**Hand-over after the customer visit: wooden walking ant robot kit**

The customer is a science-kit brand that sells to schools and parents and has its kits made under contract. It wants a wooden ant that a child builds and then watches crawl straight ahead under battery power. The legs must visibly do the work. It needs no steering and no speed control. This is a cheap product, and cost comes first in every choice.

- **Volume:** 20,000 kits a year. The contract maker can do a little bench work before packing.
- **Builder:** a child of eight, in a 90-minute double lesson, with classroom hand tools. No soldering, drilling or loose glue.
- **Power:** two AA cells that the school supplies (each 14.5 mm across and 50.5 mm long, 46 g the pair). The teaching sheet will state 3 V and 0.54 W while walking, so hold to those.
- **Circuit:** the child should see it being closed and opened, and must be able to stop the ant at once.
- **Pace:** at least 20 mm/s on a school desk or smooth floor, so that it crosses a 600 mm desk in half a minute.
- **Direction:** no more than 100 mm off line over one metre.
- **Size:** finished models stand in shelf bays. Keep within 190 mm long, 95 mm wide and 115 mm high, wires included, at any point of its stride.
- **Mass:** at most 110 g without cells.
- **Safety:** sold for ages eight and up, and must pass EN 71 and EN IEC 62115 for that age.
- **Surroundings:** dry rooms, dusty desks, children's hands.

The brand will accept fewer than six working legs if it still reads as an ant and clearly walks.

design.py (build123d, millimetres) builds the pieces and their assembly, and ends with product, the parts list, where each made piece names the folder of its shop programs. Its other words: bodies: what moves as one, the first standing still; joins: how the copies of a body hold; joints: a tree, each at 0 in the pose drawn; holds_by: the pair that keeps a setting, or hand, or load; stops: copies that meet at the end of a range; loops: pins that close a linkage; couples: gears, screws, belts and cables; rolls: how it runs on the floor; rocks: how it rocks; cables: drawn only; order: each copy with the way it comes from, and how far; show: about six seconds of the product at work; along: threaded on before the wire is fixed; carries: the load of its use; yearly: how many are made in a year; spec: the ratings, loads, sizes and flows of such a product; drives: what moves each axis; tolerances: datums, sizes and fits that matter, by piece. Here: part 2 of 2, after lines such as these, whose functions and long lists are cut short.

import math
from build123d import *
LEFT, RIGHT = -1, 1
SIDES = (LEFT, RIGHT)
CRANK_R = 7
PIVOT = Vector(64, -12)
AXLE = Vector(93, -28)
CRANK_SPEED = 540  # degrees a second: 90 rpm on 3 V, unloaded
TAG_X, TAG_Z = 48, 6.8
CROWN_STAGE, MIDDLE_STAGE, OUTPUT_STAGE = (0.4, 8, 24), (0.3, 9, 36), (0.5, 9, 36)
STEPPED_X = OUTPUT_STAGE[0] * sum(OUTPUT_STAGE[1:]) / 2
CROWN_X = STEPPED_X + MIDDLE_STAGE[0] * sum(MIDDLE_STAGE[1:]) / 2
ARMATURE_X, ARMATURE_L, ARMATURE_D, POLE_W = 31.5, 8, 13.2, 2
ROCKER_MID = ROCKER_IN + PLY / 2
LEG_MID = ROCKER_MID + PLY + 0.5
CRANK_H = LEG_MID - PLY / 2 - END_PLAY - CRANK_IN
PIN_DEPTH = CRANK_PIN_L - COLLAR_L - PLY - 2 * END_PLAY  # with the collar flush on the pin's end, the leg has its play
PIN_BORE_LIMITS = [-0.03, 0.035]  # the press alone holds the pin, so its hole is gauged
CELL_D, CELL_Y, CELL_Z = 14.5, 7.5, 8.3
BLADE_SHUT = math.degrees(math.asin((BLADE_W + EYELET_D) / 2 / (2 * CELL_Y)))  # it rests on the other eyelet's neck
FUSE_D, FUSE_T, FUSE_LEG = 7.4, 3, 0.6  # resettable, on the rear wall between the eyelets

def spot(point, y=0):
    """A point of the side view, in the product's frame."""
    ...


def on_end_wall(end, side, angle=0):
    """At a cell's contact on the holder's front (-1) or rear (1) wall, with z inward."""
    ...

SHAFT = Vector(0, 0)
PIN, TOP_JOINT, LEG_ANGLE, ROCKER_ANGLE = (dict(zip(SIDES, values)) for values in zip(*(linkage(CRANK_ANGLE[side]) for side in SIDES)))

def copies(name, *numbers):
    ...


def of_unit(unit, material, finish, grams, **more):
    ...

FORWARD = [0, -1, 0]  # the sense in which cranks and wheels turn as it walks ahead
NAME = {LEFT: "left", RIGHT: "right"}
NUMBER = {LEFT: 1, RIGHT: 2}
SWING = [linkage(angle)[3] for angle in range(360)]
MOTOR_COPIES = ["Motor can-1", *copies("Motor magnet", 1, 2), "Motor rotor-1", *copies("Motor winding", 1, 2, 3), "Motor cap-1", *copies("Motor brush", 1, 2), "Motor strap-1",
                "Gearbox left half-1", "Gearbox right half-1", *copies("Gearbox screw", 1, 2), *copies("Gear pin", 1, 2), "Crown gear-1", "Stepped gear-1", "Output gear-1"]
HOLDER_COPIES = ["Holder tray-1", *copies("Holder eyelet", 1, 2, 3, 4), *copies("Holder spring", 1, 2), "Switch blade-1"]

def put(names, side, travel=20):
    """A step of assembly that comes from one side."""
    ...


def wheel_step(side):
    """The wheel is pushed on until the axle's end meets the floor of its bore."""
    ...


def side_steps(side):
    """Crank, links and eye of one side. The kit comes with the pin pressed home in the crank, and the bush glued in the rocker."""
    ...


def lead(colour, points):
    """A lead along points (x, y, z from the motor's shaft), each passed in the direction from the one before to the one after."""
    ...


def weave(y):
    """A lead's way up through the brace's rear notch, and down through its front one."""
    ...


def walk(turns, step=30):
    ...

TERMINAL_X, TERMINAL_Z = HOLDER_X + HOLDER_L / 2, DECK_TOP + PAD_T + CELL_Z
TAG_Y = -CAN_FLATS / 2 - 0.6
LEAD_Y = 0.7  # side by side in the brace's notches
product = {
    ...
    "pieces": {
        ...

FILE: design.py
        "Fuse": of_unit("resettable fuse, radial, epoxy-coated, holds 0.9 A, trips at 1.8 A, 30 V", "copper", "yellow plastic", 0.3),
    },
    "bodies": {
        "chassis": ["Side plate-1"],
        "rotor": ["Motor rotor-1", *copies("Motor winding", 1, 2, 3)],
        "crown gear": ["Crown gear-1"],
        "stepped gear": ["Stepped gear-1"],
        "cranks": ["Output gear-1", *copies("Crank", 1, 2), *copies("Crank screw", 1, 2), *copies("Crank pin", 1, 2), *copies("Collar", 1, 2)],
        **{f"{NAME[s]} leg": [f"{piece}-{NUMBER[s]}" for piece in ("Leg", "Foot", "Binding post", "Post screw")] for s in SIDES},
        **{f"{NAME[s]} rocker": [f"{piece}-{NUMBER[s]}" for piece in ("Rocker", "Rocker bush")] for s in SIDES},
        "wheels": ["Axle-1", *copies("Wheel hub", 1, 2), *copies("Tyre", 1, 2), *copies("Collar", 3, 4)],
        "blade": ["Switch blade-1"],
    },
    "joins": [
        *[[plate, other, "press"] for plate in copies("Side plate", 1, 2) for other in ("Deck-1", "Brace-1")],
        # The holder's maker rivets each spring's end under its eyelet
        ["Holder spring-1", "Holder eyelet-1", "crimp"],
        ["Holder spring-2", "Holder eyelet-4", "crimp"],
        ["Holder pad-1", "Deck-1", "glue"],  # pad, feet and eyes are self-adhesive
        ["Holder tray-1", "Holder pad-1", "glue"],
        ["Fuse-1", "Holder tray-1", "glue"],  # by the maker, who also solders its legs and sleeves them
        *[[collar, "Pivot rod-1", "press"] for collar in copies("Collar", 5, 6)],
        *[join for n in (1, 2) for join in (
            [f"Crank-{n}", "Output gear-1", "press"],  # the flats drive it, and the crank screw keeps it on
            [f"Crank pin-{n}", f"Crank-{n}", "press"],
            [f"Collar-{n}", f"Crank pin-{n}", "press"],
            [f"Collar-{n + 2}", "Axle-1", "press"],
            [f"Wheel hub-{n}", "Axle-1", "press"],
            [f"Rocker bush-{n}", f"Rocker-{n}", "glue"],  # cyanoacrylate, on flange and spigot
            [f"Foot-{n}", f"Leg-{n}", "glue"],
            [f"Eye back-{n}", f"Side plate-{n}", "glue"],
        )],
    ],
    "joints": [
        {"name": "crank", "type": "hinge", "on": "chassis", "moves": "cranks", "at": spot(SHAFT), "axis": FORWARD},
        *[{"name": f"{NAME[s]} crank pin", "type": "hinge", "on": "cranks", "moves": f"{NAME[s]} leg", "at": spot(PIN[s], s * LEG_MID), "axis": FORWARD} for s in SIDES],
        *[{"name": f"{NAME[s]} rocker pivot", "type": "hinge", "on": "chassis", "moves": f"{NAME[s]} rocker", "at": spot(PIVOT, s * ROCKER_MID), "axis": FORWARD,
           "range": [round(end(SWING) - ROCKER_ANGLE[s], 2) for end in (min, max)]} for s in SIDES],
        {"name": "axle", "type": "hinge", "on": "chassis", "moves": "wheels", "at": spot(AXLE), "axis": FORWARD},
        {"name": "stepped gear", "type": "hinge", "on": "chassis", "moves": "stepped gear", "at": spot((STEPPED_X, 0)), "axis": FORWARD},
        {"name": "crown gear", "type": "hinge", "on": "chassis", "moves": "crown gear", "at": spot((CROWN_X, 0)), "axis": FORWARD},
        {"name": "rotor", "type": "hinge", "on": "chassis", "moves": "rotor", "at": spot((ARMATURE_X, 0)), "axis": [1, 0, 0]},
        {"name": "switch", "type": "hinge", "on": "chassis", "moves": "blade", "at": list(on_end_wall(-1, RIGHT).position), "axis": [-1, 0, 0], "range": [0, 90 - BLADE_SHUT],
         "holds_by": ["Switch blade-1", "Holder eyelet-2"]},
    ],
    "loops": [{"between": [f"{NAME[s]} leg", f"{NAME[s]} rocker"], "at": spot(TOP_JOINT[s], s * ROCKER_MID), "axis": FORWARD} for s in SIDES],
    "stops": [
        {"joint": "switch", "at": 0, "between": ["Switch blade-1", "Holder eyelet-1"]},
        {"joint": "switch", "at": 90 - BLADE_SHUT, "between": ["Switch blade-1", "Holder tray-1"]},
    ],
    "couples": [
        {"follows": "stepped gear", "drive": "crank", "ratio": -OUTPUT_STAGE[2] / OUTPUT_STAGE[1], "between": ["Stepped gear-1", "Output gear-1"]},
        {"follows": "crown gear", "drive": "stepped gear", "ratio": -MIDDLE_STAGE[2] / MIDDLE_STAGE[1], "between": ["Crown gear-1", "Stepped gear-1"]},
        {"follows": "rotor", "drive": "crown gear", "ratio": CROWN_STAGE[2] / CROWN_STAGE[1], "between": ["Motor rotor-1", "Crown gear-1"]},
    ],
    # The motor stalls at 0.08 N m on 6 V, and at half of that on these two cells. Walking asks 0.008 N m at most.
    "drives": [{"joint": "crank", "by": ["Motor can-1", "Motor rotor-1"], "rated": 0.02, "peak": 0.04, "speed": CRANK_SPEED, "brake": False}],
    "rolls": {"along": [-1, 0, 0], "wheels": [["axle", "Tyre-1"], ["axle", "Tyre-2"]]},
    "rocks": {"axis": [0, 1, 0], "centre": spot(AXLE), "range": [0, 5]},
    # One rail: 3 V from two alkaline AA cells in series, which the user puts in; 0.18 A walking, 0.5 A stalled. The fuse holds 0.9 A.
    # The knife switch links the two cells at the holder's front, and is the only control and stop.
    # Red lead: left rear eyelet (plus), through the fuse, to the motor's lower tag. Black lead: right rear eyelet (minus) to its upper tag.
    # The maker solders both to the bare motor and tries its sense, so motor and holder go into the kit as a wired set.
    "cables": [
        lead("red", [(TERMINAL_X + FUSE_T, -2, TERMINAL_Z), (109.5, -3.5, 24), (116, -6, 18), (123.5, -6, 10), (126.5, -6, -1), (120.5, -6, -10.5), (108, -6, -14.5), (92, -4, -14), (82, -1.5, -12),
                     (77, -LEAD_Y, -7.5), *weave(-LEAD_Y), (64.5, -1, -6.8), (60.5, -3, -8.8), (55, -7.5, -8), (TAG_X, TAG_Y, -TAG_Z)]),
        lead("black", [(TERMINAL_X, CELL_Y, TERMINAL_Z), (106, 4, 25.5), (112.5, -1.5, 22), (120, -4, 15), (126, -4.2, 4.5), (124.5, -4.2, -6), (115, -4.2, -13.5), (96, -2.5, -17.5), (83, 0.3, -13.5),
                       (77, LEAD_Y, -7.5), *weave(LEAD_Y), (64.5, LEAD_Y, -6.8), (61, 0.3, -8.3), (57.5, -0.8, -6.8), (55.8, -3, -1.5), (54, -7, 4.5), (TAG_X, TAG_Y, TAG_Z)]),
    ],
    "order": [
        {"put": ["Side plate-1"]},
        put(MOTOR_COPIES, RIGHT, 30),
        put(["Brace-1"], RIGHT),  # the leads are laid into its open notches; the holder lies on the bench beside the frame
        put(["Side plate-2"], RIGHT),
        put(copies("Motor screw", 1, 2), LEFT, 35),
        put(copies("Motor nut", 1, 2), RIGHT),
        {"put": ["Deck-1"], "from": [0, 0, 1], "travel": 30},
        {"put": ["Holder pad-1"], "from": [0, 0, 1], "travel": 10},
        {"group": "holder", "steps": [{"put": HOLDER_COPIES}, {"put": ["Fuse-1"], "from": [1, 0, 0], "travel": 10}]},  # the kit comes with the fuse in place
        {"put": ["@holder"], "from": [0, 0, 1], "travel": 20},
        {"group": "axle", "steps": [{"put": ["Axle-1"]}, put(["Collar-3"], LEFT, 35), wheel_step(LEFT)]},  # the maker sets this collar in a depth jig
        put(["@axle"], LEFT, 60),
        put(["Collar-4"], RIGHT, 35),  # with the left wheel on the bench, home on a slip of 0.6 card, which is drawn out and leaves the end play
        wheel_step(RIGHT),
        *side_steps(LEFT),
        *side_steps(RIGHT),
        {"group": "pivot rod", "steps": [{"put": ["Pivot rod-1"]}, put(["Collar-5"], LEFT)]},  # against the bench, which stops it flush
        put(["@pivot rod"], LEFT, 65),
        put(["Collar-6"], RIGHT),  # flush likewise, with the rod's other end backed: the rod's length leaves both bushes their play
    ],
    "show": [
        {"move": {"switch": 60}, "seconds": 0.6},
        {"move": {"switch": 0}, "seconds": 0.6},
        *walk(6),
        {"move": {"switch": 60}, "seconds": 0.6},
    ],
    "tolerances": {"Crank": {"features": [{"at": [CRANK_R, 0, CRANK_H - PIN_DEPTH / 2], "size": PIN_BORE_LIMITS}]}},
    "carries": [{"on": ["Holder tray-1"], "newtons": 0.5}],  # its two cells
    "spec": {
        "size": [150, 84, 91],
        "grams": 85,
        "volts": 3,
        "watts": 0.54,
    },
}
